Hand-over note after the visit

The customer builds floor-care products for a large appliance brand and renegotiates prices with it every year. He wants us to supply a complete round robot vacuum cleaner for dry dirt on hard floors and short carpet: 60,000 a year, at a factory cost of about 38 euros, which he expects to fall yearly. It is his entry product. It needs no map of the home, but it must not get stuck or fall.

What he needs:
- It passes under furniture with a 90 mm gap, is at most 340 mm across and weighs at most 2.3 kg.
- It drives at 0.25 m/s, gives 1 kPa of suction, and runs 1.7 hours at an average of 20 W.
- It does one full run a day for two years, in rooms of up to 35 °C.
- It picks up dirt right along a wall.
- It holds at least 150 ml of dirt, up to 0.2 kg, and is emptied without tools or turning it over.
- It crosses door strips 15 mm high.
- It notices furniture from 20 mm above the floor upward, with a push of no more than 5 N, and stops at stairs.
- People lift it by its front edge and lean on it: 30 N on top must not jam anything.
- It meets IEC 60335-2-2, with its battery to IEC 62133-2.

What it must fit:
- His dock: two contacts 58 mm apart, 42 mm behind the cleaner's nose, 19 V, with a 38 kHz infrared beacon. The remote uses the same signal.
- His 19 V adapter: a 5.5 x 2.1 mm plug with a body 12 mm across.

We have moulding, turning, pressing, board assembly and final assembly in house. Toolmakers, die casters, gear cutters, spring winders, sheet converters, extruders, sinterers, printers, and motor and battery suppliers are all within a day's drive.

## Design

Sizes are in mm. Heights are from the floor; "ahead" is measured from the wheel axle.

**What the floor and the owner do to it**

1. **Loads.** I plan for 2.0 kg, or 19.6 N. With the battery ahead of the axle I estimate 7.5 N on each wheel and the rest on a front caster. A hand adds 30 N, so one wheel may see 37.5 N. A collision at 0.25 m/s brings 0.5 x 2 x 0.25² = 0.06 J. Two years of daily runs are 1.7 x 730 = 1,240 hours.

**Layout under a 90 mm gap**

2. **Touch and infrared, no scanner.** A scanning turret adds about 20 to a 73 body, which makes 93 and fails the gap. It also spends money the price doesn't have. Infrared pairs behind a dark bumper window see obstacles. A small dome, 80 high, collects the dock's and the remote's signals from all sides.

3. **The bin stands over the suction slot.** Dirt rises through a short chimney, and the bin lifts out from above. A rear drawer would need a long, flat channel that clogs, and would take the fan's place. A driven roller brush would fill the height under the bin and add another drive. Plain suction with side brushes serves hard floors and the price. The room ahead of the filter is about 116 x 54 x 37.5, less the chimney: 210 ml.

4. **Battery in front, fan behind.** Four 18650 cells of 3.4 Ah give 14.4 x 3.4 = 49 Wh, or 2.4 h at 20 W, and 1.7 h once they have faded to 70%. Three, or four of 2.6 Ah, would then give only 1.3 h. The main board lies flat above the pack.

**Air**

5. **A 58 impeller at 15,000 rpm.** Its tip runs at 46 m/s, and ½ρu² is 1.25 kPa, enough to aim at 1 kPa. The 12 W motor is brushless with ball bearings because of the 1,240 hours. The throat is 52 x 12; an estimated 4.5 l/s rises through it at 7 m/s. A rubber flap keeps dirt in when the fan stops. A notch in the exhaust shaft sends some air over the motor.

**Driving, climbing and sweeping**

6. **One gear family for four drives.** At 240,000 gearboxes a year, our own moulded spur gears suit the price better than bought gearmotors. The wheels use four stages, 60.3:1; the side brushes leave one out, 30.2:1. They share pinion, axle, bushes and three gears. Acetal runs against nylon.
   - Wheel: 4,500 / 60.3 = 75 rpm, which on a 65 tyre is 0.25 m/s. The motor's 3.5 mN m x 60.3 x 0.72 gives 0.15 N m, or 4.7 N at the tyre. At the current limit it gives 0.5 N m, or 15 N, so under the cleaner's own weight the tyre slips first.
   - Bearings: the wheel overhangs, so 37.5 N puts 37.5 x 27 / 17 = 60 N on the outer bush, or 2.4 MPa.
   - Brush: 1.5 mN m x 30.2 x 0.78 = 35 mN m, or 0.5 N at the tip, at 150 rpm.

7. **The gear case is the wheel's arm.** Fixed wheels would hang in the air once the floor plate, 10 high, rests on a 15 strip. The arm swings 23° about a pivot 53 ahead of the axle and lets the wheel drop 22. Its spring pulls 5.9 N at a lever of 38, which is 4.2 N at the tyre; the arm's own weight brings it to about 5 N. That is below the 7.5 N of weight, so on flat floor the arm rests on its stop.

8. **Brushes at the front corners.** They stand 83 out and 83 ahead, with a radius of 70, so they sweep to 153 beside a body of 150.

9. **A caster that climbs.** Its roller is 18 across. The fork's front edge is a ramp that rises past 17, so a strip lifts the nose instead of stopping it.

**Feeling furniture and stairs**

10. **A floating bumper, 16 off the floor at its foot.** Two slotted tongues slide 3.5 on acetal sleeves. Tabs at the bumper's ends, 92 further back, keep it from tilting under a low hit or when the cleaner is lifted by it. Two sprung arms push it out with about 1 N each. Each arm's flag leaves a light beam after about 1.1 of travel.

11. **The top shell's front stands on two struts.** The weight of a hand on the shell then goes to the floor plate, not onto the tongues, which keep 0.4 of play. All 30 N on one strut, 1.3 x 6 at its top, is 3.8 MPa. At 58 tall it would buckle before it crushed, so that is what to test.

12. **Four cliff sensors.** The front pair looks 19 ahead of the trailing roller; I estimate that stopping takes 13.

**Supply and leads**

13. A bought pack with protection and thermistor, a fuse, and a charger that watches the temperature serve the safety standards. Pads and socket feed the same charger. Two-pole leads that would do harm if swapped have different plug series. Leads from the rear lie in forks beside the bin. Those of the wheels, bumper, panel and socket have slack loops.

**Making at 60,000 a year**

- Chassis, shells, covers, cases, wheel hubs, impeller and ducts: moulded ABS, with 1° of draft on walls and 3° where mould halves shut on each other.
- Bin and its cover: clear polycarbonate, so the owner sees the level. Dome, bumper window and cliff cups: polycarbonate that passes infrared. Panel window and the dome's light pipe: acrylic.
- Gears, sleeves, bumper arms, brush hubs, caster: moulded acetal and nylon. Tyres: TPE moulded onto the hubs.
- Axles: turned and milled stainless steel. Pinions: turned and hobbed brass. Caster stem: cold headed. Charging pads: stamped brass. Springs: wound wire.
- Gaskets, pads, flap, scraper, felts: cut from sheet.
- Bought: motors, battery, pleated filter, latch, switches, bushes, pins, screws.

**Assembly and service**

1. Build the gear drives, wheel modules, fan, bumper, lid and bin as sub-assemblies.
2. Fit pads, rocker switch, battery socket, cliff sensors and inlet to the chassis.
3. Lower in and screw down wheel modules, brush drives and fan.
4. Add the main board, its leads, and the bumper arms.
5. Plug in the top shell's leads, lower it on, and screw it from below.
6. Plug in the bumper, slide it on, and lock it with its sleeves and screws.
7. Add battery, door, caster, brushes, bin and lid.

The battery sits behind two screws. Each brush comes off with one screw, and the caster pulls out. A wheel module lifts out once the top shell is off.

**Check against the brief**

- 90 mm gap: met, 80 over the dome. 340 mm across: met, 300 wide and 301 long, though turning brushes reach 37 past the rim on the diagonal, 336 across in all.
- 2.3 kg: 2.0 kg estimated; to be confirmed by weighing.
- 0.25 m/s: met at the motor's rated speed. 1.7 h at 20 W: met by calculation with a new pack, 2.4 h. Cells of 2.6 Ah would cost less, but give 1.87 h when new, and two years of daily charges would probably use up that margin. With 3.4 Ah, faded to 70%, 14.4 x 3.4 x 0.7 / 20 still gives 1.7 h, but only just, so the fade over 730 cycles at 35 °C is to be tested. With every motor at its working current the draw is 1.6 A, which leaves 2.1 h when new but 1.5 h when faded, so the average draw is to be measured too.
- 1 kPa: to be tested with a loaded filter, as is pick-up from short carpet.
- Two years, 35 °C: to be tested. The brushed wheel and brush motors are the doubtful ones for life, the fan motor for heat. If the brushed ones don't last 1,240 hours, brushless ones must take their place.
- Wall: the brushes reach 3 past the bumper's side; pick-up to be tested. Bin: 210 ml in all, of which 5,400 x 28.5 = 154,000, or about 150 ml, lies below the chimney's mouth; a chimney 6 shorter would leave only about 120 ml there. That is just enough, so 150 ml of dirt is to be tested, as is 0.2 kg on the handle. The flap has only 9 of height to open in, and dirt that high covers most of the filter, so suction is to be tested with a full bin too. Emptying without tools or turning over: met, as the lid's latch and the handle work by hand from above, and the cover's hooks by hand once the bin is out.
- 15 mm strips: missed at square and quarter-round edges, to be tested at gentler ones. A square edge asks for a grip of about 1.6 from the driven wheels, and a quarter round of 15 still for √(47.5² - 32.5²) / 32.5 = 1.1, so I expect only gently bevelled or rounded strips to pass. At a square edge even a grip of 1 would take wheels 102 across, too big for this body, so the customer must give the profile of his strips. If they are steep, another way over them has to be worked out. Getting stuck elsewhere, as on cords, is to be tested: a dropped wheel only stops the drives.
- Furniture from 20 mm: met in height, 16. 5 N: the springs need about 2 N; friction, and glancing hits near the bumper's ends, to be tested.
- Stairs: 6 to spare with the roller trailing. Just after reversing, the roller points forward and that margin is gone. After reversing, the controller therefore turns the cleaner on the spot until the roller lies sideways. After every turn on the spot it drives at half speed until the roller trails: the sensors lead by only 9 at first, and stopping then takes 6.5 at most. No sensor looks behind, so it backs up only over floor that it has just crossed. All of this is to be tested.
- Lifting: to be tested. 30 N on top: missed on the bumper, to be tested elsewhere. A hand on the bumper's own top still loads the tongues: at a friction of 0.3 they rub with 9 N, against 2 N of spring, so the bumper can stick until the hand lifts. They need a freer slide, such as rollers, with a friction below 2 / 30 = 0.07. A hand on the lid can trip its push latch, which takes the pressure off the bin's gasket; that needs a stiffer latch.
- Dock and adapter: met on contact spacing, 58, position, 42.5 behind the nose on pads 14 long, and plug size, 5.5 x 2.1 with room for a body of 12. The charger is laid out for 19 V; reception of the 38 kHz beacon and remote is to be tested.
- Standards: to be tested.
- 38 euros, falling yearly: not costed, which must be done before release. The shared gears, ABS mouldings, plain suction and missing scanner serve it.

Release waits for the costing, the freer bumper slide, the stiffer latch and the tests above, stairs first, and for the customer's answer about strips: the model that follows has no way over square or quarter-round ones.

design.py (build123d, millimetres) builds the pieces and their assembly, and ends with product, the parts list, where each made piece names the folder of its shop programs. Its other words: bodies: what moves as one, the first standing still; joins: how the copies of a body hold; joints: a tree, each at 0 in the pose drawn; stops: copies that meet at the end of a range; couples: gears, screws, belts and cables; followers: pushed along until they touch; rolls: how it runs on the floor; springs: their two ends; cables: drawn only; order: each copy with the way it comes from, and how far; show: about six seconds of the product at work; along: threaded on before the wire is fixed; bends: pressed aside as the other moves; limbs: a latch, tab or flap that bends as part of its piece; yearly: how many are made in a year; spec: the ratings, loads, sizes and flows of such a product; drives: what moves each axis; tools: tool points with their payload. Part 1 of 4:

FILE: design.py
"""Round robot vacuum cleaner, 300 across and 73 high. x to the right, y forward, z up from the floor."""

import math

from build123d import *


# ---------------------------------------------------------------- Mouldings and fasteners
WALL, THIN, RIB = 2.5, 1.6, 1.4
DRAFT, SLIGHT = 1, 0.7  # degrees: on walls; on ribs and in holes
SHUT_OFF = 3  # degrees: where the halves of a mould shut on each other
LEAN = math.tan(math.radians(DRAFT))
LEAD_IN, LAND = 0.4, 2.8
COVE, THIN_COVE, RIB_COVE = 1.2, 0.8, 0.6  # inside corners: of walls, of thin walls, at the roots of ribs and bosses
SLOT_PLAY = 0.3  # each way, where a second pin goes into a slot
GATE_FLAT = 0.5  # on a round flange, for the stub of its gate
BOSS, PILOT, CLEAR = 6.5, 2.3, 3.2  # for 2.9 tapping screws
SMALL_BOSS, SMALL_PILOT, SMALL_CLEAR = 4.8, 1.7, 2.4  # for 2.2 tapping screws
PIN, PIN_TIGHT, PIN_FREE = 2, 1.97, 2.2
PIN_LENGTHS = {"Gear": 18, "Horn": 18, "Hinge": 12, "Handle": 8, "Caster": 20}
MOTOR_THREAD = 4  # depth of the tapped holes in a motor's face
SIDES = (1, -1)  # right, left
CENTRE = [(0, 0)]


def polar(radius, angle, start=(0, 0)):
    return start[0] + radius * math.cos(math.radians(angle)), start[1] + radius * math.sin(math.radians(angle))


def both(*points):
    """Each point on the right, then each on the left."""
    return [(side * x, y) for side in SIDES for x, y in points]


# ---------------------------------------------------------------- Skin
BUMPER_R, BODY_R = 150, 148.5
TOP, EDGE_R, SEAM, FLOOR = 73, 4.5, 27, 10  # heights
DECK = FLOOR + WALL
# Arches: the apex, then tangent arcs (radius, sweep) down each side; a negative radius flares out.
BAND = (125.5, ((245, 9), (93, 45), (185, 22), (-23, 70)))
CREASE = (77.5, ((280, 7), (53, 46), (146, 28), (-57, 60)))
ARCH = (69, ((165, 14), (54, 51), (305, 21), (420, 4)))
BAND_GAP, CREASE_STEP, LID_GAP, SOFT_EDGE = 4.2, 1.2, 0.5, 0.8
LEDGE_R, LEDGE_TOP, LEDGE_FOOT = 134.5, 70.7, 64.5
DIP_W, DIP_Z = 31, 69
DOME_Y, DOME_D, DOME_TOP = 136, 15, 80
LENS_D, LENS_CONE, LENS_FOOT, LENS_FLANGE_D, DOME_FLANGE = 6, 2.3, 61.2, 12.7, 1.2  # the light pipe in the dome
PANEL_Y, PANEL_W, PANEL_H, PANEL_SEAT, PANEL_LEDGE = 111, 31, 12, 71, 72.2
NUB_X, NUB_D, NUB_TIP = 4.5, 3.5, -151

# ---------------------------------------------------------------- Top shell and lid, inside
RECESS_Z, LID_FOOT, LID_WALL = 66.6, 67.8, 2.5
LID_UNDER = TOP - LID_WALL
NICHE_Y, NICHE_Z, JACK_Z = -140, 44, 51.5  # the open lid clears a plug of 12 across
HINGE_X, HINGE_Y, HINGE_Z, HINGE_R, HINGE_W, LID_OPEN = 18.5, -143.3, 64, 3, 5, 100
LATCH_Y, LATCH_W, LATCH_H, LATCH_FLANGE, LATCH_OUT, LATCH_IN = 52, 12, 8, 0.8, 5, 3  # it trips when pushed in by 2
LID_PRESS, LID_PAD_D, LID_PAD_T = 0.8, 18, 9  # degrees below shut, which give the latch 2.7; the foam that holds the bin down
PANEL_BOARD_Z, PANEL_SCREWS = 63, both((19.5, PANEL_Y))
RIM_GATE_X = PANEL_W / 2 - 1.5  # on the rim's underside, over a notch in its seat
LIP_H = 2.5

# ---------------------------------------------------------------- Chassis
FLAT_R, SLOPE_TOP, FRONT_R, REAR_R, STEP_Y = 128, 23, 142, 138.5, -1
TOWER_D, TOWER_BORE, TOWER_TOP = 13, 9.8, 52
FRONT_TOWERS, REAR_TOWERS = both((44.5, 110)), both((110, -62), (58, -112))
STRUTS, STRUT = both((44.3, 91.5)), (1.3, 6)  # behind the front towers; the sleeves' screws draw the top shell onto them, clear of the bumper's tongues
BAY_Y, BAY_W, BAY_L, BAY_ROOF = 61, 76.8, 72.6, 32.5
PACK_W, PACK_L, PACK_H, CUSHION, CUSHION_T = 75, 70, 19, (50, 40), 2  # four 18650 cells with their tabs, board and wrap
DOOR_T, DOOR_EAR, DOOR_SEAT, DOOR_SCREWS = 2, 10, 14.6, both((44.5, 55))
ALCOVE_W, ALCOVE_L, COUPLER_AT, COUPLER_W, COUPLER_H, COUPLER_OUT, PLUG, PLUG_OUT = 7.5, 20, (-42.1, 32.6), 12.6, 5.2, 5, (7.6, 3.6), 8  # the battery's plug, beside the pack
PACK_LEAD_X, PACK_LEAD_YS, PACK_LEAD_Z, PACK_LEAD_ROOT = -36.8, (42, 86), 13.6, (-34.5, 92, 15.5)  # the pack's lead lies under its rounded edge, and lets it stand off the bay for plugging
GUIDE_YS, GUIDE_W, GUIDE_SLOT, GUIDE_DEPTH = (-38, -8), 6.4, 3.4, 7.5  # cable forks, which the top shell closes
TUB_TOP, FLOOR_RIB_TOP, BAFFLE_X, BAFFLE_Y = 49, 20.5, 69.5, -68
FLOOR_RIBS = ((-70, 70, -70), (-101, -42, -92), (42, 101, -92))  # from x, to x, at y
GUSSETS, SHELL_RIBS = (-10, -20, -36, -46, -54), (-38, 24, 38, 52)  # bearings from +x
PAD_W, PAD_T, PAD_TAB, PAD_FOLD, PAD_BEND, PAD_CORNER, PADS = 14, 0.4, 5, 3.5, 0.4, 1.5, both((29, 107.5))
CLIFF_R, CLIFF_BEARINGS = 132.5, (14.5, 66)  # the front pair looks 19 ahead of the roller; stopping takes 13
CLIFFS = [(*polar(CLIFF_R, 90 - side * bearing), -side * bearing) for side in SIDES for bearing in CLIFF_BEARINGS]
CLIFF_W, CLIFF_H, CLIFF_FOOT, CLIFF_TOP, CLIFF_BOARD_Z, SCREEN, SCREEN_T = 16.6, 10.6, 16, 24.5, 20.5, (7.8, 3.6), 1.5
ROCKER_AT, ROCKER_Z, ROCKER_W, ROCKER_H, ROCKER_TABS, ROCKER_DEPTH = (-88, -62), 15.6, 19, 12.7, 3.5, 17.1
ROCKER_CUTOUT, ROCKER_PANEL = (19.2, 12.9), 2  # for a KCD1 rocker switch, 21 x 15
VENT_COUNT, VENT_PITCH, VENT_W, VENT_L, VENT_R = 5, 5.4, 3.4, 16, 135  # the slots that cool the fan's motor
PLENUM_AT, PLENUM, GRILLE_L = (-33, -116.5), (27, 29), 27  # the exhaust's shaft, and the length of the slots in its floor
BLEED_X, BLEED_Y = 2, 7  # a notch at the shaft's corner blows a sixth of the exhaust over the fan's motor and out by the rear slots
SLOT_Y, SLOT_W, SLOT_H, NOZZLE_FOOT, NOZZLE_TOP = 6, 75, 12, 6, 17.8
THROAT_W, THROAT_Z = 52, 15  # 4.5 l/s rise through the throat at 7 m/s
NOZZLE_SCREWS, SCRAPER, SCRAPER_T = both((46, SLOT_Y)), (72, 15.3), 1
FOAM_T, FOAM_WEB, FOAM_SQUEEZE = 3, 3, 0.8  # soft, semi-closed EPDM foam: 5 kPa at this squeeze, 2 N on each gasket
BOARD_Z, BOARD_T, BOARD_W, BOARD_BACK, BOARD_FRONT = 38.5, 1.6, 82, 34, 105
BOARD_SCREWS = both((35, 39), (35, 92))
BOARD_TOP = BOARD_Z + BOARD_T
# JST sockets on the main board: x, y, angle; those in pairs are given for the right side
SOCKETS = {"battery": (-14, 46, 0), "switch": (-4, 38.5, 0), "fan": (7, 38, 0), "jack": (17, 38, 0), "pads": (0, 101, 180), "bumper": (0, 86, 0), "panel": (22, 84, 0)}
SOCKET_PAIRS = {"wheel": (37, 58, 90), "brush": (37, 69, 90), "side cliff": (37, 79, 90), "front cliff": (31.5, 101, 0), "drop": (25, 40, 0)}
# Two-pole leads that would do harm if swapped differ in series and pitch; both charging inputs are PH, with plus on pin 1
SERIES, PITCHES = {"battery": "XH", "switch": "XH", "brush": "ZH", "drop": "GH"}, {"XH": 2.5, "PH": 2, "ZH": 1.5, "GH": 1.25}
SOCKET_H, ENCODER_SOCKET, BUMPER_SOCKET, PANEL_SOCKET = 6, 15, (-19, 133.5), (29, 107)

# ---------------------------------------------------------------- Caster
CASTER_Y, SOCKET_D, SOCKET_ROOF, TRAIL, ROLLER_D, ROLLER_W, ROLLER_GAP = 119.5, 41, 29, 10, 18, 14, 1.5
STEM_D, STEM_FOOT, STEM_HEAD, STEM_HEAD_D, RING_Z, RING_GROOVE = 4, 20.5, 1.2, 6.4, 44, (2.5, 1.3)  # for an O-ring 2.5 x 1
FORK_D, FORK_FOOT, FORK_ROOF, FORK_TOP, STEM_TOP, THRUST_D = SOCKET_D - 1.2, 4, 23, 28.4, RING_Z + 3.2, 6
THRESHOLD, RAMP_START = 15, -2
RAMP_TOP = THRESHOLD + 2.5

# ---------------------------------------------------------------- Bumper, under its band
BUMPER_FOOT, BUMPER_WALL, BUMPER_TRAVEL, BUMPER_YAW, BAND_T = 16, 2.5, 3.5, 0.5, 2
FLANGE_Z, WINDOW_FOOT, WINDOW_TOP, WINDOW_LAP, WINDOW_SPAN, WINDOW_PLAY = 54, 55.5, 64, 1.5, 78, 0.3
FLANGE_R, FLANGE_Y, BUMPER_END = 138.3, -8, ((136, 7.2), (151, 3.6))
BUMPER_SCREWS = both(*(polar(141.8, 90 - angle) for angle in (14, 42, 69)))
SKIRT_RIBS, SKIRT_RIB_R, SKIRT_RIB_FOOT = (7, 20, 35, 50, 62, 76), FRONT_R + BUMPER_TRAVEL, 22  # bearings from the nose; a kick lands on the chassis
END_RELIEF = 3  # the length over which the wall thins toward each end
END_Y, END_L, END_X, END_KEEPER_X, END_PLAY_Z = 18, 8, 127.5, 131, 0.3  # a tab at each end runs between chassis and top shell
SLEEVE_D, SLEEVE_FLANGE_D, SLEEVE_FLANGE, TONGUE_W, TONGUE_ROOT_R = 5.4, 7.8, 1.2, 22, 5
SLEEVE_TOP = FLANGE_Z + 0.4
FEELER_AT, FEELER_Z, FEELER_T, FEELER_W, FEELER_TIP, FEELER_POST = (13, 122), 47, 4, 3, 5, 5
FLAG_Y, FLAG_H, FLAG_LAP, FEELER_SPRING_Y = 97, 6.8, 0.6, 110.5
GATE_X, GATE_L, GATE_W, GATE_H, GATE_SLOT, GATE_LEGS = 21, 13, 6, 10.5, 5, both((1.27, 5), (1.27, -5))  # ITR9608

# ---------------------------------------------------------------- Gear trains
# Drawn along their own axes: z runs from the motor's face toward the wheel or the brush.
STAGES = ((0.6, 12, 40), (0.6, 12, 40), (0.5, 14, 38), (0.5, 14, 28))  # module, pinion, wheel; from the axle back
SHIFT, BACKLASH, PRESSURE_ANGLE = 0.3, 0.06, 20
CASE_FLOOR, CASE_TOP, LID_TOP, CASE_WALL = 2, 14, 16, 1.8
LOW_FACE, HIGH_FACE, END_PLAY = (3, 7.2), (8, 12.6), 0.15
GEAR_FOOT, GEAR_TOP, THRUST_BOSS = 2.6, 13.2, 3.4  # the compound gears run between small bosses, which the stubs of their gates pass
AXLE_D, AXLE_START, AXLE_END, SEAT_D, SEAT, SQUARE, SQUARE_START = 4.96, -2.8, 28.5, 5.4, (HIGH_FACE[0], 13.6), 4, 21.5
SHOULDER_D, SHOULDER_START = 5.8, CASE_FLOOR + END_PLAY
AXLE_TAP, AXLE_PITCH, AXLE_TAP_DEPTH, AXLE_DRILL, AXLE_DRILL_DEPTH, AXLE_CHAMFER = 2.5, 0.45, 6, 2.05, 8, 0.3
BUSH_BORE, BUSH_D, BUSH_TIGHT, BUSH_L, BUSH_BOSS = 5, 8, 7.91, 5, 11.4
PINION_FACE, PINION_BORE, PINION_CHAMFER, HUB_WEB = 4.6, 2, 0.3, 1.6
PIN_FOOT, PIN_BOSS = LID_TOP - PIN_LENGTHS["Gear"], 6.4


def train(bearings):
    """Centre and tooth angle of each shaft, from the axle back to the motor."""
    shafts = [((0, 0), 0)]
    for (module, pinion, wheel), bearing in zip(STAGES, bearings):
        at, angle = shafts[-1]
        shafts.append((polar(module * (pinion + wheel) / 2, bearing, at), bearing + 180 + 180 / pinion - (angle - bearing) * wheel / pinion))
    return shafts


WHEEL_TRAIN, BRUSH_TRAIN = train((-20, 12, -8, 82)), train((233, 161, 88))  # 60.3 : 1 and 30.2 : 1
WHEEL_MOTOR_AT, BRUSH_MOTOR_AT = WHEEL_TRAIN[-1][0], BRUSH_TRAIN[-1][0]
WHEEL_ROOMS, BRUSH_ROOMS = (13.2, 13.2, 10.8, 8.3, 12.2), (13.2, 13.2, 10.8, 11.2)  # radius of the room round each shaft
WHEEL_CASE_SCREWS, BRUSH_CASE_SCREWS = ((21, 13.8), (33, -15.6), (-15.6, 0)), ((-13, 15.6), (-22.6, -20), (15.3, -3))
WHEEL_MOTOR_D, WHEEL_MOTOR_L, WHEEL_MOTOR_HOLES = 24.4, 31, [polar(8.5, angle, WHEEL_MOTOR_AT) for angle in (-8, 172)]  # 370 motor, two M3 at 17
BRUSH_MOTOR_D, BRUSH_MOTOR_L, BRUSH_MOTOR_HOLES = 32, 20, [polar(8, angle, BRUSH_MOTOR_AT) for angle in (0, 180)]  # 500 motor, two M2.5 at 16
MOTOR_PILOT, TERMINAL_R, TERMINAL_HOLE, ENCODER_BORE, MOTOR_TAIL = 6.2, 9.5, 1.3, 7, 5.6  # the magnet is pressed flush with the tail's end

# ---------------------------------------------------------------- Wheel modules
TRACK, WHEEL_D, WHEEL_W, RIM_D, TREAD_DEPTH, TREAD_COUNT = 225, 65, 16, 55, 2.4, 20
MODULE_X = 86
WHEEL_MID = TRACK / 2 - MODULE_X
PIVOT, PIVOT_D, PIVOT_BOSS, DROP = (53.4, -13), 3, 7.6, 23
HORN, HORN_D, ANCHOR, SPRING_MID = (58, 25.5), 6.4, (-31, 24.5), 8
COLLAR_D, COLLAR_L = 28, 11
COVER_BACK, COVER_FRONT, COVER_FOOT, COVER_ROOF, COVER_R = -37.6, 64.2, -17.3, 31.4, 6
COVER_IN, COVER_SPLIT, COVER_OUT, ARCH_OUT, COVER_SIDE = -6.6, 17, 20.6, 38.1, 2
WHEEL_ARCH, WHEEL_ARCH_R = (-0.9, -0.6), 36.7
COVER_SCREWS = ((-41.5, 10), (67.8, 14))
INNER_FEET, OUTER_FOOT, FOOT_Z, FOOT_T = ((72.5, 60), (72.5, -28)), (112, -44), 21, 3
SWITCH_BEARING, SWITCH_W, SWITCH_H, SWITCH_T, SWITCH_PEGS, SWITCH_PINS = 200, 12.8, 6.5, 5.8, 6.5, 5.08  # D2F
LEVER_AT, LEVER_L, LEVER_W, LEVER_FREE, LEVER_TOUCH = (-5.2, -0.8), 12.8, 3, 14, (6.5, 0.95)  # at full drop the motor's collar lays the lever along the switch

# ---------------------------------------------------------------- Side brushes
BRUSH_AT, BRUSH_CASE_Z, BRUSH_R, BRUSH_ARMS = (83, 83), 37, 70, 2  # the tips sweep 3 past a wall that the bumper touches
BRUSH_EARS = ((99.5, 74), (63.5, 111.5), (45.5, 65.5))
DISH_D, DISH_ROOF_D, DISH_ROOF = 30, 21, 16.2
ARM_R, ARM_FOOT, ARM_Z, ARM_TOP, TUFT_D, TUFT_DEPTH, TUFT_SLOPE = 20, 4, 6, 9.5, 2.4, 6, 11
FELT_T, FELT_BORE = 1.5, 5.2

# ---------------------------------------------------------------- Bin and fan
BIN_Y, BIN_W, BIN_L, BIN_R, BIN_FOOT, BIN_TOP, BIN_DRAFT, BIN_WALL = -20, 122, 80, 6, 20, 60, 2, 2.5
STUB_ROOM_D, STUB_ROOM = 14, 1  # a dish in the well's floor, for the stub of the bin's sprue
BIN_LEAN = math.tan(math.radians(BIN_DRAFT))
WELL_W, WELL_L, WELL_FOOT = 131, 80.9, 18
KEY_Y, KEY_Z, KEY_OUT, WELL_RIB_TOP = 5, 45, 3, 58
WELL_RIB_YS = (2 * BIN_Y - KEY_Y, KEY_Y - 8)  # the keys of a bin that is turned round land on the rear pair
CHANNEL_X, CHANNEL_Y = WELL_W / 2 + 6, BIN_Y + WELL_L / 2 + 6  # the cable way beside and ahead of the bin well
CHIMNEY_TOP, FLAP_LEDGE, FLAP, FLAP_T, FLAP_ROOT, FLAP_OPEN = 51, 2.5, (THROAT_W + 1, SLOT_H + 2), 0.5, 3, 50  # 150 ml lie below the chimney's mouth; the open flap clears the cover
FILTER_Y, FILTER_DEPTH, GRID_COLUMNS, GRID_ROWS, MESH_T, PREFILTER_T, PLEAT_COUNT = -37, 17, 10, 3, 0.3, 3, 36  # 225 cm2 of paper
FILTER_GAP, TAPE_W, TAPE_T, GRIP_OUT, GRIP_H, PREFILTER_INSET = 1.3, 6, 2, 8, 20, THIN + 0.2
HANDLE_X, HANDLE_L, HANDLE_T, HANDLE_BAR, LID_PADS = 38, 30, 4, 4, both((50, SLOT_Y))
HANDLE_Z = BIN_TOP + BIN_WALL + HANDLE_T / 2 + 0.1
CATCH_W, CATCH_OUT, CATCH_Z, HOOK_W, HOOK_T, HOOK_END, BARB = 11, 0.6, 46, 12, 1.8, 41, 0.6
FAN_Y, SCROLL_FOOT, SCROLL_TOP, DUCT_TOP, EYE_D = -100, 30, 45.2, 60, 26
IMPELLER_D, IMPELLER_FOOT, IMPELLER_TOP, IMPELLER_T, BLADE_COUNT = 58, 34.3, 42.6, 1.2, 9
FAN_SHAFT_TOP = IMPELLER_TOP - RIB
FAN_MOTOR_D, FAN_MOTOR_L, FAN_MOTOR_HOLES = 28, 16, both((8, 0))
SCROLL_SCREWS, FAN_FEET, GROMMET_FLANGE = ((34.6, 6), (-40.3, 15.5), (-12, -32.2)), ((37, 21), (-48, 8), (36, -14)), 2.2
GROMMET_D, GROMMET_WAIST, SPACER_D, SPACER_L, FAN_WASHER_T = 10, 7, 5, 2 * GROMMET_FLANGE + THIN, 0.8
MOUTH_Y, MOUTH_W, MOUTH_H, MOUTH_Z = -61.7, 56, 9.5, 51.8
GAP_W, GAP_Y = MOUTH_W + 2 * FOAM_WEB + 6.2, MOUTH_Y + FOAM_T + 0.8  # the gap in the well by which it passes the duct
PLENUM_TOP = SCROLL_FOOT - FOAM_T + FOAM_SQUEEZE

# Springs: wire, outside, active coils, free length
WHEEL_SPRING, FEELER_SPRING, TOUCH_SPRING = (0.7, 6.2, 72, 62), (0.45, 4.5, 7, 15), (0.4, 6.5, 4, 10)
# With 1 N of initial tension the wheel spring gives 5 N at the tyre, against 7.5 N of weight: the arm keeps its stop up to 7 N of traction
WHEEL_SPRING_L = math.dist(HORN, ANCHOR) - (PIN + PIVOT_D) / 2
FEELER_SPRING_L = FEELER_AT[0] - FEELER_W / 2 - THIN / 2
TOUCH_SPRING_L = PANEL_LEDGE - PANEL_BOARD_Z - BOARD_T


# ================================================================ Sketches
def disc(d, at=(0, 0)):
    with BuildSketch(mode=Mode.PRIVATE) as sketch:
        with Locations(at):
            Circle(d / 2)
    return sketch.face()


def pad(w, h, r=0, at=(0, 0), angle=0):
    with BuildSketch(mode=Mode.PRIVATE) as sketch:
        with Locations(at):
            RectangleRounded(w, h, r, angle) if r else Rectangle(w, h, angle)
    return sketch.face()


def span(x0, x1, y0, y1, r=0):
    return pad(abs(x1 - x0), abs(y1 - y0), r, ((x0 + x1) / 2, (y0 + y1) / 2))


def oval(w, h, at=(0, 0), angle=0):
    with BuildSketch(mode=Mode.PRIVATE) as sketch:
        with Locations(at):
            SlotOverall(w, h, angle)
    return sketch.face()


def closed(edges):
    face = Face(Wire(edges))
    return face if face.normal_at().Z > 0 else -face


def polygon(*points):
    return closed(Wire.make_polygon(points).edges())


def merged(first, *others):
    return first.fuse(*others).clean().face()


def belt(*circles):
    """The outline drawn taut round circles (centre, radius)."""
    reach = lambda c, a: c[0][0] * math.cos(math.radians(a)) + c[0][1] * math.sin(math.radians(a)) + c[1]
    outer = [max(circles, key=lambda c: reach(c, a + 0.3)) for a in range(360)]
    ring = [c for c, before in zip(outer, outer[-1:] + outer) if c != before]
    normals = []
    for (a, ra), (b, rb) in zip(ring, ring[1:] + ring[:1]):
        normals.append(math.degrees(math.atan2(b[1] - a[1], b[0] - a[0]) - math.acos((ra - rb) / math.dist(a, b))))
    edges = []
    for k, (at, r) in enumerate(ring):
        start, (following, rf) = normals[k - 1], ring[(k + 1) % len(ring)]
        sweep = (normals[k] - start) % 360
        edges.append(Edge.make_three_point_arc(*(polar(r, start + sweep * t, at) for t in (0, 0.5, 1))))
        edges.append(Edge.make_line(polar(r, normals[k], at), polar(rf, normals[k], following)))
    return closed(edges)


def arch(curve, grow=0):
    """All that lies behind an arch, with its edge moved out by grow."""
    apex, arcs = curve
    at, heading, edges = Vector(0, apex + grow), 0, []
    for radius, sweep in arcs:
        centre = at + Vector(0, -(radius + grow)).rotate(Axis.Z, heading)
        turn = -math.copysign(sweep, radius)
        points = [centre + (at - centre).rotate(Axis.Z, turn * t) for t in ((0, 0.5, 1) if edges else (-1, 0, 1))]
        edges.append(Edge.make_three_point_arc(*points))
        at, heading = points[-1], heading + turn
    end, back = at + Vector(40, 0).rotate(Axis.Z, heading), -BUMPER_R - 20
    edges += [Edge.make_line(at, end), Edge.make_line(end, (end.X, back))]
    return closed(edges + [e.mirror(Plane.YZ) for e in edges[1:]] + [Edge.make_line((end.X, back), (-end.X, back))])


def teeth(module, count, shift):
    """An involute spur gear with a tooth on +x."""
    pitch, alpha = module * count / 2, math.radians(PRESSURE_ANGLE)
    base, tip, root = pitch * math.cos(alpha), pitch + module * (1 + shift), pitch - module * (1.25 - shift)
    involute = lambda a: math.tan(a) - a
    thick = module * (math.pi / 2 + 2 * shift * math.tan(alpha)) - BACKLASH
    half = lambda r: math.degrees(thick / (2 * pitch) + involute(alpha) - involute(math.acos(min(base / r, 1))))
    start = base if base > root + 0.1 else root
    edges = []
    for k in range(count):
        angle = 360 * k / count
        for way in SIDES:
            edges.append(Edge.make_three_point_arc(*(polar(r, angle + way * half(r)) for r in (start, (start + tip) / 2, tip))))
            if start > root:
                edges.append(Edge.make_line(polar(root, angle + way * half(start)), polar(start, angle + way * half(start))))
        edges.append(Edge.make_line(polar(tip, angle - half(tip)), polar(tip, angle + half(tip))))
        edges.append(Edge.make_line(polar(root, angle + half(start)), polar(root, angle + 360 / count - half(start))))
    return closed(edges)


# ================================================================ Features
def drafted(outline, z0, z1, draft=DRAFT):
    """The outline at z0, drawn to z1 and narrowing on the way; a negative draft widens it."""
    solid = Solid.extrude(Pos(0, 0, z0) * outline.face(), (0, 0, z1 - z0))
    sides = [face for face in solid.faces() if abs(face.normal_at().Z) < 0.5]
    return solid.draft(sides, Plane((0, 0, z0), z_dir=(0, 0, z1 - z0)), draft) if draft else solid


def cones(points, d, z0, z1, draft=DRAFT):
    return [drafted(disc(d, at), z0, z1, draft) for at in points]


def spun(*profile):
    """A profile of (radius, z) turned about the z axis."""
    return Solid.revolve(Face(Wire.make_polygon([(r, 0, z) for r, z in profile])), 360, Axis.Z)


def rod(d, start, end):
    return Solid.make_cylinder(d / 2, math.dist(start, end), Plane(start, z_dir=Vector(end) - Vector(start)))


def softened(solid, radius, end=-1):
    """The solid with the rim of its top (-1) or bottom (0) rounded."""
    return solid.fillet(radius, solid.faces().sort_by(Axis.Z)[end].edges())


def prism(outlines, z0, z1, draft=DRAFT, mode=Mode.ADD):
    add([drafted(outline, z0, z1, draft) for outline in (outlines if isinstance(outlines, list) else outlines.faces())], mode=mode)


def pocket(outlines, z0, z1, draft=DRAFT):
    prism(outlines, z0, z1, draft, Mode.SUBTRACT)


def post(points, d, z0, z1, draft=DRAFT):
    add(cones(points, d, z0, z1, draft))


def bore(points, d, z0, z1, lead=0):
    """Straight holes from z0 to z1, with a lead-in at z0."""
    r, way = d / 2, math.copysign(1, z1 - z0)
    mouth = [(r + lead, z0), (r, z0 + way * lead)] if lead else [(r, z0)]
    add([Pos(*at) * spun((0, z0), *mouth, (r, z1), (0, z1)) for at in points], mode=Mode.SUBTRACT)


def pilot(points, d, mouth, end):
    """Drafted holes for tapping screws, d across where the thread bites."""
    way, slope = math.copysign(1, end - mouth), math.tan(math.radians(SLIGHT))
    r = lambda depth: d / 2 + (4 - depth) * slope
    hole = spun((0, mouth), (r(0) + LEAD_IN, mouth), (r(LEAD_IN), mouth + way * LEAD_IN), (r(abs(end - mouth)), end), (0, end))
    add([Pos(*at) * hole for at in points], mode=Mode.SUBTRACT)


def seat(points, d, floor, mouth):
    """Bores that are straight for a short land at the floor, and open from there to the mouth."""
    land = floor + math.copysign(LAND, mouth - floor)
    flare = max(abs(mouth - land) * LEAN, LEAD_IN / 2)
    hole = spun((0, floor), (d / 2, floor), (d / 2, land), (d / 2 + flare, mouth), (0, mouth))
    add([Pos(*at) * hole for at in points], mode=Mode.SUBTRACT)


def slot(at, d, other, z0, z1, lead):
    """A hole that is drawn out along the line to another pin, with a lead-in at z0."""
    angle = math.degrees(math.atan2(other[1] - at[1], other[0] - at[0]))
    pocket(oval(d + 2 * SLOT_PLAY, d, at, angle), z0, z1, 0)
    pocket(oval(d + 2 * SLOT_PLAY, d, at, angle), z0 + math.copysign(lead, z1 - z0), z0, -45)


def cut(solids):
    add(solids, mode=Mode.SUBTRACT)


def inside_corners(solid, z=None):
    """The edges at which two faces meet in a sharp hollow: all, or those that lie level at z."""
    normals = {}
    for face in solid.faces():
        for edge in face.edges():
            if z is None or all(abs((edge @ t).Z - z) < 0.01 for t in (0, 0.5, 1)):
                normals.setdefault(edge, []).append(face.normal_at(edge @ 0.5))
    return [edge for edge, pair in normals.items() if pair[0].cross(pair[-1]).dot(edge % 0.5) < -0.6]


def coved(solids, radius):
    """Stands the solids on the piece, and rounds their roots."""
    floor, standing = solid(), Compound(solids)
    add(solids)
    fillet([edge for edge in inside_corners(solid()) if all(shape.distance_to(edge @ 0.5) < 0.001 for shape in (floor, standing))], radius)


def left(piece):
    """The other hand of a piece that is drawn along its own axis."""
    with BuildPart() as part:
        mirror(piece, Plane.XZ)
    return part.part


def drum(radius, foot, inset=0):
    """The round skin: its radius at the foot, drafted up to the rounded top."""
    return softened(drafted(disc(2 * (radius - inset)), foot, TOP - inset), EDGE_R - inset)


# ================================================================ Chassis
def chassis_skin(inset=0):
    slope = math.atan2(SLOPE_TOP - FLOOR, BODY_R - FLAT_R)
    foot, shoulder = inset * math.tan(slope / 2), inset * math.tan(math.pi / 4 - slope / 2)
    rim = BODY_R - inset
    bowl = spun((0, FLOOR + inset), (FLAT_R - foot, FLOOR + inset), (rim - (SEAM - SLOPE_TOP - shoulder) * LEAN, SLOPE_TOP + shoulder), (rim, SEAM), (0, SEAM))
    plan = merged(disc(2 * (FRONT_R - inset)), span(-BUMPER_R - 5, BUMPER_R + 5, -BUMPER_R - 5, STEP_Y - inset))
    return (bowl & drafted(plan, SEAM, FLOOR)).solid()


def bay_rooms(grow):
    """The pack's room, and the alcove for its plug."""
    rear = BAY_Y - BAY_L / 2
    alcove = span(-BAY_W / 2 - ALCOVE_W - grow, -BAY_W / 2 + ALCOVE_W + grow, rear - grow, rear + ALCOVE_L + grow, 1.5 + grow)
    return pad(BAY_W + 2 * grow, BAY_L + 2 * grow, 2.5 + grow, (0, BAY_Y)), alcove


def bay_outline(grow):
    return merged(*bay_rooms(grow))


def door_outline(grow):
    x, y = DOOR_SCREWS[0]
    bridge = span(-BAY_W / 2 - ALCOVE_W - grow, 0, BAY_Y - BAY_L / 2 + 5, y)
    return merged(bay_outline(grow), bridge, oval(2 * x + DOOR_EAR + 2 * grow, DOOR_EAR + 2 * grow, (0, y)))


def dishes(grow):
    lift = grow / 2
    dish = spun((0, FLOOR), (DISH_D / 2 + grow + lift, FLOOR), (DISH_ROOF_D / 2 + lift, DISH_ROOF + grow), (0, DISH_ROOF + grow))
    return [Pos(*at) * dish for at in both(BRUSH_AT)]


def wheel_wells(grow):
    arm = (MODULE_X + COVER_IN + COVER_SIDE - grow, MODULE_X + COVER_OUT - COVER_SIDE + grow, -22 - grow, COVER_FRONT - 3 + grow)
    wheel = (MODULE_X + COVER_SPLIT - grow, MODULE_X + ARCH_OUT - THIN + grow, COVER_BACK + THIN - grow, WHEEL_ARCH[0] + WHEEL_ARCH_R - THIN + grow)
    return [merged(*(span(side * x0, side * x1, y0, y1, 1 + grow) for x0, x1, y0, y1 in (arm, wheel))) for side in SIDES]


def rear_wall(side):
    thick, x = WALL + 0.4, BAFFLE_X - WALL / 2 - 0.2
    outer = disc(2 * REAR_R) & span(side * x, side * BUMPER_R, -BUMPER_R, STEP_Y - 7)
    inner = disc(2 * (REAR_R - thick)) & merged(span(side * (x + thick), side * BUMPER_R, -BUMPER_R, 0), span(0, side * BUMPER_R, BAFFLE_Y, 0))
    wall = (outer - inner).face()
    return wall.fillet_2d(COVE, wall.vertices())


def plenum_outline(grow=0, at=PLENUM_AT):
    return pad(PLENUM[0] + 2 * grow, PLENUM[1] + 2 * grow, 1 + grow, at)


def chassis_hollows():
    """All that is open from below."""
    r = STEM_D / 2 + 0.1
    stem = Pos(0, CASTER_Y) * spun((0, FORK_TOP), (r + 0.3, FORK_TOP), (r, FORK_TOP + 0.3), (r, RING_Z), (0, RING_Z))
    socket = softened(drafted(disc(SOCKET_D, (0, CASTER_Y)), FLOOR, SOCKET_ROOF), COVE) - drafted(disc(8, (0, CASTER_Y)), SOCKET_ROOF, FORK_TOP) + stem
    bay, alcove = (drafted(room, FLOOR, BAY_ROOF) for room in bay_rooms(0))
    return [
        softened(bay, COVE) + alcove + drafted(door_outline(0), FLOOR, DOOR_SEAT),
        socket,
        drafted(pad(ROCKER_W + 5, ROCKER_H + 5, 2, ROCKER_AT), FLOOR, ROCKER_Z),
        *dishes(0),
        *cones(FRONT_TOWERS, TOWER_BORE, FLOOR, TOWER_TOP - WALL),  # the sleeves' flanges fill these
        *(softened(hollow, THIN_COVE) for hollow in cones(REAR_TOWERS, TOWER_BORE, FLOOR, TOWER_TOP - WALL)),
        *cones(both(FEELER_AT), 3.8, SOCKET_ROOF - 1, FEELER_Z - 7),
    ]


def make_chassis():
    fan_posts = [(x, FAN_Y + y) for x, y in FAN_FEET]
    feet, ears, caster = both(*INNER_FEET, OUTER_FOOT), both(*BRUSH_EARS), [(0, CASTER_Y)]
    fan_seat, ear_seat, nozzle_seat = SCROLL_FOOT - GROMMET_FLANGE, BRUSH_CASE_Z - LID_TOP, NOZZLE_TOP - THIN
    feeler_foot, feeler_top = FEELER_Z - FEELER_T / 2, FEELER_Z + FEELER_T / 2 + 0.3
    well_top, socket_top, bay_top = WHEEL_D / 2 + COVER_FOOT - 0.1, SOCKET_ROOF + WALL, BAY_ROOF + WALL
    outside = drafted(disc(2 * BUMPER_R), 0, SEAM, 0) - chassis_skin(WALL / 2)
    rooted = lambda solids: [solid - outside for solid in solids]
    with BuildPart() as part:
        add(chassis_skin())
        cut(chassis_skin(WALL))
        fillet([edge for edge in inside_corners(part.part) if edge.length > BODY_R], COVE)
        # Lip that locates the top shell
        prism((disc(2 * (BODY_R - 1.3)) - disc(2 * (BODY_R - WALL))) & span(-BUMPER_R, BUMPER_R, -BUMPER_R, STEP_Y - 5), SEAM, SEAM + LIP_H, 0)
        # Front wall, with notches for the bumper arms, and a rest under each end of the bumper
        front = disc(2 * FRONT_R) - disc(2 * (FRONT_R - WALL))
        rests = drafted(span(-BUMPER_R, BUMPER_R, END_Y - END_L / 2, END_Y + END_L / 2), TUB_TOP, TOWER_TOP - 0.1)
        add(drafted(front & span(-BUMPER_R, BUMPER_R, STEP_Y + 4, BUMPER_R), SEAM, TOWER_TOP) & (drafted(disc(2 * BUMPER_R), SEAM, TUB_TOP, 0) + rests))
        pocket([span(side * 18, side * 69, CASTER_Y - 4, BUMPER_R) for side in SIDES], TUB_TOP, FEELER_Z - FEELER_T)
        # Battery bay
        coved([drafted(bay_outline(WALL), FLOOR, bay_top)], COVE)
        # The wall behind the wheels, which turns in beside the fan, and the shaft that takes the exhaust from the scroll down to its slots
        coved(rooted([drafted(rear_wall(side), FLOOR + 1, TUB_TOP) for side in SIDES]), COVE)
        coved(rooted([drafted(plenum_outline(FOAM_WEB - 0.6), PLENUM_TOP, FLOOR + 1, -DRAFT) - drafted(plenum_outline(0.6), PLENUM_TOP, FLOOR + 1)]), THIN_COVE)
        # The notch in the shaft that cools the fan's motor, down to the motor's foot
        x, y = (middle + size / 2 for middle, size in zip(PLENUM_AT, PLENUM))
        pocket(span(x - BLEED_X, x + FOAM_WEB, y - BLEED_Y, y + FOAM_WEB), SCROLL_FOOT - FAN_MOTOR_L, PLENUM_TOP, -DRAFT)
        # Screw towers, and the bosses of the wheel modules and the fan
        coved(rooted(cones(FRONT_TOWERS + REAR_TOWERS, TOWER_D, FLOOR, TOWER_TOP)), COVE)
        coved(rooted(cones(feet, BOSS, FLOOR, FOOT_Z) + cones(fan_posts, BOSS + 0.5, FLOOR, fan_seat)), COVE)
        # Tongue that closes the bin well's gap below the duct
        sill, tongue_top = BIN_FOOT - 0.1, MOUTH_Z - MOUTH_H / 2 - FOAM_WEB - 0.7
        wall = BIN_Y - WELL_L / 2 + (RECESS_Z - sill) * BIN_LEAN
        tongue = drafted(span(-GAP_W / 2, GAP_W / 2, -BODY_R, GAP_Y), DECK, tongue_top, SHUT_OFF) & drafted(span(-BIN_W, BIN_W, wall - 2.9, BIN_Y), DECK, tongue_top)
        coved([tongue - drafted(span(-BIN_W, BIN_W, wall, BIN_L), sill, BIN_TOP, -BIN_DRAFT)], THIN_COVE)
        # Cable forks
        forks, fork_top = [(side * CHANNEL_X, y) for side in SIDES for y in GUIDE_YS], RECESS_Z - WALL - 0.5
        coved([drafted(pad(GUIDE_W, 1.3, 0, at), fork_top, DECK, -SLIGHT) for at in forks], RIB_COVE)
        pocket([pad(GUIDE_SLOT, 4, 0, at) for at in forks], fork_top - GUIDE_DEPTH, fork_top, -SLIGHT)
        # Struts that carry the front of the top shell
        coved([drafted(pad(*STRUT, 0, at), TOP - WALL, DECK, -SLIGHT) for at in STRUTS], RIB_COVE)
        # Floor ribs, gussets, and the ribs under the bin well
        ribs = [span(x0, x1, y - 0.9, y + 0.9) for x0, x1, y in FLOOR_RIBS] + [span(x - 0.9, x + 0.9, BAFFLE_Y - 2, SLOT_Y + 10) for x in (BAFFLE_X, -BAFFLE_X)]
        add(rooted([drafted(rib, FLOOR + 1, FLOOR_RIB_TOP) for rib in ribs]))
        add(rooted([drafted(pad(20, 2, 0, polar(BODY_R - 11.5, angle), angle), FLOOR, SEAM - 1) for bearing in GUSSETS for angle in (bearing, 180 - bearing)]))
        prism([span(x - RIB / 2, x + RIB / 2, BIN_Y - 35, SLOT_Y - 15) for x in (-45, -15, 15, 45)], DECK, WELL_FOOT - 0.1)
        # Seat of the battery door, switch pocket, caster socket, brush dishes, collars of the wheel wells, pockets of the cliff sensors
        prism(door_outline(WALL), FLOOR, DOOR_SEAT + 2)
        prism(pad(ROCKER_W + 9, ROCKER_H + 9, 4, ROCKER_AT), FLOOR, ROCKER_Z + ROCKER_PANEL)
        add(rooted(cones(caster, SOCKET_D + 3.6, FLOOR, socket_top) + dishes(WALL)))
        add(rooted([drafted(well, FLOOR, well_top) for well in wheel_wells(THIN + 0.2)]))
        add(rooted([drafted(pad(CLIFF_W + 2.8, CLIFF_H + 5.8, 2.9, polar(1.5, 90 + angle, (x, y)), angle), CLIFF_TOP - 1.2, FLOOR, -DRAFT) for x, y, angle in CLIFFS]))
        # Small bosses; a cross on each fan post carries its grommet
        add(rooted([drafted(pad(GROMMET_D, 1.2, 0, at, angle), fan_seat, FLOOR + 1, -SLIGHT) for at in fan_posts for angle in (0, 90)]))
        add(rooted(cones(ears, SMALL_BOSS + 0.4, FLOOR, ear_seat)))
        post(NOZZLE_SCREWS, SMALL_BOSS, DECK, nozzle_seat)
        post(DOOR_SCREWS, BOSS, DOOR_SEAT, DOOR_SEAT + 8)
        post(BOARD_SCREWS, SMALL_BOSS + 0.2, bay_top, BOARD_Z)
        coved(cones(caster, 8, socket_top, RING_Z) + cones(both(FEELER_AT), 7.4, socket_top, feeler_foot), THIN_COVE)
        post(both(FEELER_AT), FEELER_POST, feeler_foot, feeler_top, SLIGHT)
        # Seat of the two bumper springs
        cheek, y = FEELER_SPRING[1] / 2 + 0.2, FEELER_SPRING_Y
        cradle = merged(span(-THIN / 2 - 0.15, THIN / 2 + 0.15, y - cheek - 1, y + cheek + 1), *(span(-5, 5, y + way * cheek, y + way * (cheek + RIB)) for way in SIDES))
        prism(cradle, socket_top, FEELER_Z + 3, SLIGHT)
        prism(span(-5, 5, y - RIB / 2, y + RIB / 2), socket_top, FEELER_Z - cheek + 0.2, SLIGHT)
        cut(chassis_hollows())
        # Openings
        pocket(wheel_wells(0), well_top, FLOOR)
        pocket([pad(CLIFF_W, CLIFF_H, 1.5, (x, y), angle) for x, y, angle in CLIFFS], CLIFF_TOP - 1.2, FLOOR)
        pocket(pad(SLOT_W + 2 * THIN + 0.4, SLOT_H + 2 * THIN + 1.4, 1, (0, SLOT_Y - 0.5)), FLOOR, DECK, 0)
        pocket(pad(*ROCKER_CUTOUT, 0, ROCKER_AT), ROCKER_Z, ROCKER_Z + ROCKER_PANEL, 0)
        pocket(pad(COUPLER_H + 0.1, COUPLER_W + 0.1, 0, COUPLER_AT), BAY_ROOF, bay_top, 0)
        pocket([pad(1.2, PAD_TAB + 0.4, 0, (x + way * (PAD_W / 2 + PAD_BEND + 0.4), y)) for x, y in PADS for way in SIDES], FLOOR, DECK + COVE, 0)
        vents = [VENT_PITCH * (k - VENT_COUNT // 2) for k in range(VENT_COUNT)]
        pocket([oval(VENT_L, VENT_W, (x, -math.sqrt(VENT_R**2 - x**2)), 90) for x in vents], FLOOR, SLOPE_TOP + 2, -DRAFT)
        pocket([oval(GRILLE_L, VENT_W, (PLENUM_AT[0] + x, PLENUM_AT[1]), 90) for x in vents], FLOOR, FLOOR_RIB_TOP, -DRAFT)
        bore(both(BRUSH_AT), BUSH_BOSS + 1.4, DISH_ROOF + WALL, DISH_ROOF)
        # Holes
        bore(FRONT_TOWERS, SLEEVE_D + 0.2, TOWER_TOP, TOWER_TOP - WALL)
        bore(REAR_TOWERS, CLEAR, TOWER_TOP, TOWER_TOP - WALL)
        pilot(DOOR_SCREWS, PILOT, DOOR_SEAT + 8, DOOR_SEAT)
        pilot(feet, PILOT, FOOT_Z, DECK)
        pilot(fan_posts, PILOT, fan_seat, DECK + 1)
        pilot(ears, SMALL_PILOT, ear_seat, DECK + 1)
        pilot(NOZZLE_SCREWS, SMALL_PILOT, nozzle_seat, FLOOR)
        pilot(BOARD_SCREWS, SMALL_PILOT, BOARD_Z, BAY_ROOF)
        pilot(both(FEELER_AT), SMALL_PILOT, feeler_top, FEELER_Z - 5.5)
    return part.part


def make_battery_door():
    with BuildPart() as part:
        prism(door_outline(-0.3), FLOOR + DOOR_T, FLOOR)
        prism([disc(DOOR_EAR - 0.8, at) for at in DOOR_SCREWS], FLOOR + DOOR_T, DOOR_SEAT)
        bore(DOOR_SCREWS, 6.2, FLOOR, DOOR_SEAT - THIN)
        bore(DOOR_SCREWS, CLEAR, DOOR_SEAT - THIN, DOOR_SEAT)
    return part.part


def make_battery_pad():
    with BuildPart() as part:
        prism(pad(*CUSHION, 3), 0, CUSHION_T, 0)
    return part.part


def make_charging_pad(folded=True):
    """A plate under the floor; its two tabs are folded over inside."""
    x, r, t = PAD_W / 2, PAD_BEND, PAD_T
    turn = math.pi / 2 * (r + t / 2)
    with BuildPart() as part:
        prism(pad(PAD_W, PAD_W, PAD_CORNER), -t, 0, 0)
        with BuildSketch(Plane.XZ):
            with BuildLine():
                edge = x + r + t / 2
                path = [(x, -t / 2), (edge, -t / 2)]
                path += [(edge, WALL + t / 2), (x - PAD_FOLD, WALL + t / 2)] if folded else [(edge, WALL - r + turn + PAD_FOLD)]
                FilletPolyline((x - 1, -t / 2), *path[1:], radius=r + t / 2)
            trace(line_width=t)
            mirror(about=Plane.YZ)
        extrude(amount=PAD_TAB / 2, both=True)
    return part.part


def make_cliff_cup():
    wall = 1.2
    with BuildPart() as part:
        prism(pad(CLIFF_W - 0.1, CLIFF_H - 0.1, 1.45), CLIFF_TOP - wall, CLIFF_FOOT)
        prism(pad(CLIFF_W + 2, CLIFF_H + 2, 2.5), CLIFF_TOP - wall, CLIFF_TOP, 0)
        pocket(pad(CLIFF_W - 2 * wall + 0.2, CLIFF_H - 2 * wall + 0.2, 0.6), CLIFF_TOP, CLIFF_BOARD_Z)
        pocket(pad(CLIFF_W - 2 * wall - 1.2, CLIFF_H - 2 * wall - 0.2, 0.6), CLIFF_BOARD_Z, CLIFF_FOOT + wall)
    return part.part


def make_cliff_screen():
    """Keeps the lamp's light from reaching the receiver inside the cup."""
    with BuildPart() as part:
        prism(pad(*SCREEN, 0.5), 0, SCREEN_T, 0)
    return part.part


def inlet_funnel(grow=0):
    """All that lies under the two slopes from the mouth to the throat, moved out by grow."""
    half = [(SLOT_W / 2 + grow, NOZZLE_FOOT), (THROAT_W / 2 + grow + (NOZZLE_TOP - THROAT_Z) * LEAN, THROAT_Z), (THROAT_W / 2 + grow, NOZZLE_TOP)]
    return Solid.extrude(Plane.XZ.offset(-SLOT_H) * polygon(*half, *((-x, z) for x, z in half[::-1])), (0, -2 * SLOT_H, 0))


def make_inlet():
    """Its flange closes the holes in the floor of the bin well."""
    under = NOZZLE_TOP - THIN
    with BuildPart() as part:
        prism(pad(2 * NOZZLE_SCREWS[0][0] + 9, SLOT_H + 2 * FOAM_WEB + 4, 4), under, NOZZLE_TOP, 0)
        prism(pad(SLOT_W + 2 * THIN, SLOT_H + 2 * THIN, 1 + THIN), under, NOZZLE_FOOT)
        throat = (drafted(pad(SLOT_W + 1, SLOT_H), NOZZLE_FOOT, NOZZLE_TOP, SLIGHT) & inlet_funnel()).solid()
        cut(throat.fillet(THIN_COVE, [edge for edge in throat.edges() if abs((edge % 0.5).Z) > 0.1]))
        corners = [span(side * (THROAT_W / 2 + FOAM_WEB + 1.5), side * SLOT_W / 2, -SLOT_H / 2, SLOT_H / 2, THIN_COVE) for side in SIDES]
        cut([drafted(corner, NOZZLE_TOP, NOZZLE_FOOT + 3) - inlet_funnel(THIN + 1) for corner in corners])
        bore([(x, 0) for x, _ in NOZZLE_SCREWS], SMALL_CLEAR, NOZZLE_TOP, under)
    return part.part


def gasket(w, h, r):
    with BuildPart() as part:
        prism(pad(w + 2 * FOAM_WEB, h + 2 * FOAM_WEB, r + FOAM_WEB) - pad(w, h, r), 0, FOAM_T, 0)
    return part.part


def make_inlet_gasket():
    return gasket(THROAT_W, SLOT_H, 1)


def make_scraper():
    with BuildPart() as part:
        prism(pad(*SCRAPER, 1), 0, SCRAPER_T, 0)
    return part.part


# ================================================================ Caster
def fork_skin():
    return softened(drafted(disc(FORK_D), FORK_FOOT, FORK_ROOF + THIN), 2)


def fork_opening():
    """Behind the roller, so that grit falls out."""
    half = ROLLER_W / 2 + ROLLER_GAP + 0.3
    return drafted(span(-half, half, -FORK_D / 2 - 2, -TRAIL), FORK_FOOT, FORK_ROOF - 1.5, SHUT_OFF)


def fork_ramp():
    """All that lies under the slope which leads a threshold down to the roller."""
    end = FORK_D - RAMP_START
    slope = polygon((RAMP_START, FORK_FOOT), (end, FORK_FOOT), (end, 2 * RAMP_TOP - FORK_FOOT))
    return Solid.extrude(Plane.YZ.offset(-end) * slope, (2 * end, 0, 0))


def make_caster_fork():
    foot, roof, d, hub = FORK_FOOT, FORK_ROOF, FORK_D, ROLLER_W / 2 + 0.2
    cheek = hub + ROLLER_GAP - 0.2
    with BuildPart() as part:
        add(fork_skin())
        # Three rooms, which leave a cheek at each side of the roller
        for x0, x1 in ((-d, -cheek - 2), (-cheek, cheek), (cheek + 2, d)):
            room = (drafted(disc(d - 2 * RIB), foot, roof) & drafted(span(x0, x1, -d, d), roof, foot, -SLIGHT)).solid()
            cut(room.fillet(THIN_COVE, room.edges() - room.faces().sort_by(Axis.Z)[0].edges()))
        cut(fork_opening())
        prism([span(side * (hub - 0.1), side * (cheek + 1), -TRAIL - 2.5, -TRAIL + 2.5) for side in SIDES], roof, foot + 1.5, SLIGHT)
        post(CENTRE, 8.4, roof, STEM_FOOT + STEM_HEAD)
        post(CENTRE, 8.4, roof + THIN, FORK_TOP - 0.8)
        post(CENTRE, THRUST_D, FORK_TOP - 0.8, FORK_TOP)
        bore(CENTRE, STEM_D - 0.05, STEM_FOOT + STEM_HEAD, FORK_TOP)
        cut(fork_pin_holes())
        cut(fork_ramp())
    return part.part


def fork_pin_holes():
    at = lambda x: (x, -TRAIL, ROLLER_D / 2)
    return [rod(PIN_TIGHT, at(side * (ROLLER_W / 2 + 0.1)), at(side * 12)) + rod(2.6, at(side * 12), at(side * SOCKET_D)) for side in SIDES]

def make_caster_roller():
    r, half = ROLLER_D / 2, ROLLER_W / 2
    with BuildPart() as part:
        with BuildSketch(Plane.XZ):
            with BuildLine():
                ThreePointArc((r - 2, -half), (r, 0), (r - 2, half))
                Polyline((r - 2, half), (PIN_FREE / 2, half), (PIN_FREE / 2, -half), (r - 2, -half))
            make_face()
        revolve(axis=Axis.Z)
        for way in SIDES:
            pocket(disc(2 * r - 7) - disc(5), way * half, way * THIN / 2)
    return part.part


def stem_profile():
    r, under, end = STEM_D / 2, STEM_FOOT + STEM_HEAD, STEM_TOP
    return (0, STEM_FOOT), (STEM_HEAD_D / 2, STEM_FOOT), (STEM_HEAD_D / 2, under), (r, under), (r, end - LEAD_IN), (r - LEAD_IN, end), (0, end)


def make_caster_stem():
    with BuildPart() as part:
        add(spun(*stem_profile()))
        pocket(disc(2 * STEM_D) - disc(RING_GROOVE[0]), RING_Z, RING_Z + RING_GROOVE[1], 0)
    return part.part


# ================================================================ Top shell, panel and lid
def shell_skin():
    with BuildPart(mode=Mode.PRIVATE) as part:
        add(drum(BODY_R, SEAM))
        add(softened(drafted(arch(BAND, -BAND_GAP), TOP, SEAM, -DRAFT), SOFT_EDGE), mode=Mode.INTERSECT)
        post(CENTRE, 2 * LEDGE_R, LEDGE_TOP, LEDGE_FOOT, -DRAFT)
    return part.part


def well(grow=0):
    box = drafted(pad(WELL_W + 2 * grow, WELL_L + 2 * grow, BIN_R + grow, (0, BIN_Y)), RECESS_Z, WELL_FOOT if grow else BIN_FOOT, BIN_DRAFT)
    return softened(box, COVE + grow, 0)


def niche(grow=0):
    return drafted(span(-BODY_R, BODY_R, -BUMPER_R - 10, NICHE_Y + grow), RECESS_Z, NICHE_Z - grow)


def shell_hollows():
    """All that is open from above."""
    dip = span(-DIP_W / 2, DIP_W / 2, 100, BUMPER_R) - arch(BAND, -BAND_GAP + 0.1)
    return [
        drafted(arch(CREASE, 0.2 + CREASE_STEP / 2), TOP + 0.2, TOP - CREASE_STEP, 45),
        drafted(arch(ARCH, LID_GAP), TOP, RECESS_Z),
        well(),
        drafted(disc(STUB_ROOM_D, (0, BIN_Y)), BIN_FOOT, BIN_FOOT - STUB_ROOM, 60),
        niche(),
        drafted(dip, TOP, DIP_Z, 0),
        drafted(oval(PANEL_W + 0.2, PANEL_H + 0.2, (0, PANEL_Y)), TOP, PANEL_SEAT, 0),
        drafted(pad(LATCH_W + 2.6, LATCH_H + 2.6, 1, (0, LATCH_Y)), RECESS_Z, RECESS_Z - LATCH_FLANGE, 0),
    ]


def shell_front():
    """All that is open at the front: under the ledge, and round the bumper's ends."""
    ends = [span(side * (LEDGE_R - 2), side * (FRONT_R - 1.4), STEP_Y - 2.6, END_Y) for side in SIDES]
    under_ledge = cones(CENTRE, 2 * (LEDGE_R + (LEDGE_TOP - LEDGE_FOOT) * LEAN), LEDGE_FOOT, SEAM, -SHUT_OFF)
    return under_ledge + [drafted(end, WINDOW_FOOT + 1.5, SEAM, -SHUT_OFF) for end in ends]


def lens_way():
    return drafted(oval(30, LENS_D + 3, (0, DOME_Y - BUMPER_TRAVEL - LENS_D / 2 - 1 + 15), 90), DIP_Z, SEAM, -SHUT_OFF)


def duct_gap():
    """It leans more than the well's wall, since the mould shuts in it."""
    return drafted(span(-GAP_W / 2, GAP_W / 2, MOUTH_Y - 4, GAP_Y), WELL_FOOT, DUCT_TOP + 1, SHUT_OFF)


def knuckle(x0, x1, z):
    """A hinge lug from x0 to x1, round about the hinge and drafted out to height z."""
    root = ((HINGE_Y, z), HINGE_R + abs(z - HINGE_Z) * LEAN)
    side = Solid.extrude(Plane.YZ.offset(-BODY_R) * belt(((HINGE_Y, HINGE_Z), HINGE_R), root), (2 * BODY_R, 0, 0))
    return side & drafted(span(x0, x1, HINGE_Y - 5, HINGE_Y + 5), z, HINGE_Z + math.copysign(HINGE_R + 1, HINGE_Z - z), SLIGHT)


def hinge_holes(d):
    return [rod(d, (side * (HINGE_X - 6.5), HINGE_Y, HINGE_Z), (side * BUMPER_R, HINGE_Y, HINGE_Z)) for side in SIDES]


def jack_hole():
    return rod(8.3, (NUB_X, NICHE_Y + 4, JACK_Z), (NUB_X, -BUMPER_R - 30, JACK_Z))
